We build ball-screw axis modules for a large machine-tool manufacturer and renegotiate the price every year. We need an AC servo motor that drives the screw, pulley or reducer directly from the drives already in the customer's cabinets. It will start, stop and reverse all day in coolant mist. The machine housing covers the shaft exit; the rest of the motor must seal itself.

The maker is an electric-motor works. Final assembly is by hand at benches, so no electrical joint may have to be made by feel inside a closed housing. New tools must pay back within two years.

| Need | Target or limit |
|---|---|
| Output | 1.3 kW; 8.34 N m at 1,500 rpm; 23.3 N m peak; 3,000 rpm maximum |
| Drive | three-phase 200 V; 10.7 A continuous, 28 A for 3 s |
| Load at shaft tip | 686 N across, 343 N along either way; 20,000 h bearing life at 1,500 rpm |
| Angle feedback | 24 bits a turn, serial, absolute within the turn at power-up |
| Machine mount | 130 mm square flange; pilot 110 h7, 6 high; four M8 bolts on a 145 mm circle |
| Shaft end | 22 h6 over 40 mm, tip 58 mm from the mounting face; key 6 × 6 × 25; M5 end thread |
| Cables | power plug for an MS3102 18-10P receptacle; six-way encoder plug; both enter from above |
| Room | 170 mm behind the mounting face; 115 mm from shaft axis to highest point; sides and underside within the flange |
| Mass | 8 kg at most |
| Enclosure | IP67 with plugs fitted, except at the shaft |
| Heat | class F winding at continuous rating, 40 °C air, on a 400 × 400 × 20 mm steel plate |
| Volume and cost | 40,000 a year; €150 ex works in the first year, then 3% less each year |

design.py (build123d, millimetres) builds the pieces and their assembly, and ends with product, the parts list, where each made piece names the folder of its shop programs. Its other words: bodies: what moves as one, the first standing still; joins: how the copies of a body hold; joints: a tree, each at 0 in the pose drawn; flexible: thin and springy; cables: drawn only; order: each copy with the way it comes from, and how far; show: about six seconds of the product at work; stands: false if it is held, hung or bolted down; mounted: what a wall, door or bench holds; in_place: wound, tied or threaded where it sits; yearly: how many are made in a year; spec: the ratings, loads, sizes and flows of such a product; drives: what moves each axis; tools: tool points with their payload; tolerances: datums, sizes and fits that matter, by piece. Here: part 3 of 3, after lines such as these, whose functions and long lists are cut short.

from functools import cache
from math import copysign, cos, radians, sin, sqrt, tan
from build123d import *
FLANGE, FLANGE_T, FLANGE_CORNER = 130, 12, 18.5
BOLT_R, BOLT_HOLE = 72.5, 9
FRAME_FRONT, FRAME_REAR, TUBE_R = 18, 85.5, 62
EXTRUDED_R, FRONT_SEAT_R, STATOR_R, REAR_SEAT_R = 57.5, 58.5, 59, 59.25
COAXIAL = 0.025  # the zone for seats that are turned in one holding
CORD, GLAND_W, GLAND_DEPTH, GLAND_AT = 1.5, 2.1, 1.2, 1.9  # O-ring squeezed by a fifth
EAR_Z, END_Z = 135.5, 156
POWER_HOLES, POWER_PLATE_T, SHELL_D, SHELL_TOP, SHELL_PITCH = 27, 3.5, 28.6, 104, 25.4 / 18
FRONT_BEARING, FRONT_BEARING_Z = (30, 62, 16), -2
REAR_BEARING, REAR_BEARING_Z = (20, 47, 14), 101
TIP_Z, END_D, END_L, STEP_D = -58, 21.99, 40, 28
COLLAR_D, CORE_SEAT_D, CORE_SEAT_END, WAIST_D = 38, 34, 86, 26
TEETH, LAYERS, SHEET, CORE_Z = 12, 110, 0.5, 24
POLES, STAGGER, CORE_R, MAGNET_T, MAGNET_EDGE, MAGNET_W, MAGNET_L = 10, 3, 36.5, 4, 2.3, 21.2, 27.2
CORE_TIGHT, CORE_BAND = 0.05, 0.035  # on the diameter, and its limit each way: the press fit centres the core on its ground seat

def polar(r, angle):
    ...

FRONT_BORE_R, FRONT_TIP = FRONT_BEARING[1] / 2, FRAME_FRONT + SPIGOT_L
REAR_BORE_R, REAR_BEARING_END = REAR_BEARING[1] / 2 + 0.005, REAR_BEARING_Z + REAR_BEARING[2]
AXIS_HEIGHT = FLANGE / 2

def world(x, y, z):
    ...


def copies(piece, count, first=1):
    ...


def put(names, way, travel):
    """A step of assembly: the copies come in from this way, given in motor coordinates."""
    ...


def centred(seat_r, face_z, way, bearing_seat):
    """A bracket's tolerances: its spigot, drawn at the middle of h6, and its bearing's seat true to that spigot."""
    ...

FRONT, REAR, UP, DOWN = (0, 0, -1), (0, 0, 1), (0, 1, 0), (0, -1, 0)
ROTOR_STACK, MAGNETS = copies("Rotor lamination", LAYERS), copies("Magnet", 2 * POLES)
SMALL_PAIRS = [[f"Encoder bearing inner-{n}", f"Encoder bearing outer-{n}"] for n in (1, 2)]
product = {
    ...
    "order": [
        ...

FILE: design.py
        {"group": "stator ring", "steps": [*[put(f"@tooth {k + 1}", REAR, 88) for k in range(TEETH)], put(copies("Phase separator", TEETH // 2), REAR, 83),
                                           put("@link", REAR, 6), {"put": ["Potting-1"], "in_place": "poured"}]},
        {"group": "wound frame", "steps": [{"put": ["Frame-1"]}, put("Dowel-1", FRONT, 8), put("Rear dowel-1", REAR, 8), put(copies("Stator dowel", 3), DOWN, 6),
                                           put("@stator ring", REAR, 80)]},
        {"group": "front end", "steps": [{"put": ["Front bracket-1"]}, put(["Front bearing inner-1", "Front bearing outer-1"], REAR, 26),
                                         put("Bearing retainer-1", REAR, 10), put(copies("Retainer screw", 4), REAR, 16), put("Front O-ring-1", REAR, 8)]},
        {"group": "receptacle", "steps": [{"put": ["Power socket-1", *copies("Power pin", 4)]}, put(copies("Cup sleeve", 4), DOWN, 7)]},
        {"group": "rear end", "steps": [
            {"put": ["Rear bracket-1"]}, put("Power gasket-1", UP, 5), put("@receptacle", UP, 18), put(copies("Power socket screw", 4), UP, 25),
            put(["Phase plug-1", *copies("Phase contact", 3)], FRONT, 35), put("Plug screw-1", FRONT, 35),
            put("Lock washer-1", FRONT, 35), put("Earth lug-1", FRONT, 35), put("Lock washer-2", FRONT, 35), put("Earth screw-1", FRONT, 35),
            put("Rear O-ring-1", FRONT, 10), put("Wave washer-1", FRONT, 42)]},
        {"group": "read head", "steps": [{"put": ["Encoder board-1"]}, put(copies("Optical sensor", 2), FRONT, 5), put("Board header-1", REAR, 5)]},
        {"group": "encoder", "steps": [
            {"put": ["Encoder housing-1"]}, put(SMALL_PAIRS[1], FRONT, 16), put("Encoder hub-1", REAR, 18), put("Encoder wave washer-1", FRONT, 12),
            put(SMALL_PAIRS[0], FRONT, 9), put("Code disc-1", REAR, 4), put("Spring plate-1", FRONT, 12), put(copies("Spring plate screw", 2), FRONT, 8),
            put("Dust ring-1", REAR, 8), put("@read head", REAR, 6), put(copies("Board screw", 3), REAR, 15)]},
        {"group": "cover", "steps": [{"put": ["Encoder cover-1"]}, put("Signal O-ring-1", UP, 5), put(["Signal socket-1", *copies("Signal contact", 6)], UP, 12),
                                     put(copies("Signal socket screw", 4), UP, 10)]},
        {"group": "rotor core", "steps": [put(layer, REAR, 2) for layer in ROTOR_STACK]},
        {"put": ["Shaft-1"]},
        put("Balance plate-1", REAR, 115),
        put("@rotor core", REAR, 110),
        put("Balance plate-2", REAR, 55),
        *[put(magnet, (*polar(1, 90 + STAGGER * (0.5 - n // POLES) + 360 / POLES * n), 0), 10) for n, magnet in enumerate(MAGNETS)],
        {"put": ["Magnet band-1"], "in_place": "wound"},
        put(["Rear bearing inner-1", "Rear bearing outer-1"], REAR, 35),
        put("@front end", FRONT, 85),  # pressed on by the bearing's inner ring, through the bracket's mouth
        put("Circlip-1", FRONT, 60),
        put("Slinger-1", FRONT, 56),
        put("@wound frame", REAR, 125),
        put(copies("Frame screw", 4), FRONT, 35),
        put("@rear end", REAR, 55),
        put(copies("Frame screw", 4, 5), REAR, 30),
        put("@encoder", REAR, 16),
        put("Hub screw-1", REAR, 26),
        put(copies("Spring plate screw", 2, 3), REAR, 28),
        put("Harness plug-1", UP, 6),
        put("Cover O-ring-1", REAR, 20),
        put("@cover", REAR, 22),
        put(copies("Cover screw", 4), REAR, 14),
        put("Key-1", UP, 8),
    ],
    "show": [{"move": {"shaft": 90}, "seconds": 0.8}, {"move": {"shaft": 180}, "seconds": 0.8}, {"move": {"shaft": 1260}, "seconds": 2.4, "steady": True},
             {"move": {"shaft": 0}, "seconds": 2}],
    # the two spigots set the rear bearing on the front one's axis; each is turned in one holding with its bearing's seat
    "tolerances": {
        "Frame": {"datums": [[0, TUBE_R - 1, FRAME_REAR], [0, REAR_SEAT_R, FRAME_REAR - GLAND_AT]],
                  "features": [{"at": [0, REAR_SEAT_R, FRAME_REAR - GLAND_AT], "size": "H6"},
                               {"at": [0, FRONT_SEAT_R, FRAME_FRONT + GLAND_AT], "size": "H6", "position": COAXIAL}]},
        "Front bracket": centred(FRONT_SEAT_R, FRAME_FRONT, 1, [0, FRONT_BORE_R, FRONT_BEARING_Z + FRONT_BEARING[2] / 2]),
        "Rear bracket": centred(REAR_SEAT_R, FRAME_REAR, -1, [0, REAR_BORE_R, REAR_BEARING_Z + REAR_BEARING[2] / 2]),
        "Rotor lamination": {"features": [{"at": [0, (CORE_TIGHT - CORE_SEAT_D) / 2, SHEET / 2], "size": [-CORE_BAND, CORE_BAND]}]},
    },
    "stands": False,
    "mounted": ["Front bracket-1"],
    "spec": {
        "size": [END_Z - TIP_Z, FLANGE, AXIS_HEIGHT + SHELL_TOP], "grams": 7300, "volts": 200, "watts": 1300,
        "ip": 67,  # with its plugs on, and except where the shaft comes out
        "mates": [["Front bracket-1", f"PCD {2 * BOLT_R:.0f}"], ["Shaft-1", "M5"]],
        "loads": [{"on": "Shaft-1", "newtons": 686, "way": [0, 0, -1], "at": world(0, 0, TIP_Z)},
                  {"on": "Shaft-1", "newtons": 343, "way": [1, 0, 0], "at": world(0, 0, TIP_Z)},
                  {"joint": "shaft", "newton_metres": 23.3}],
    },
}
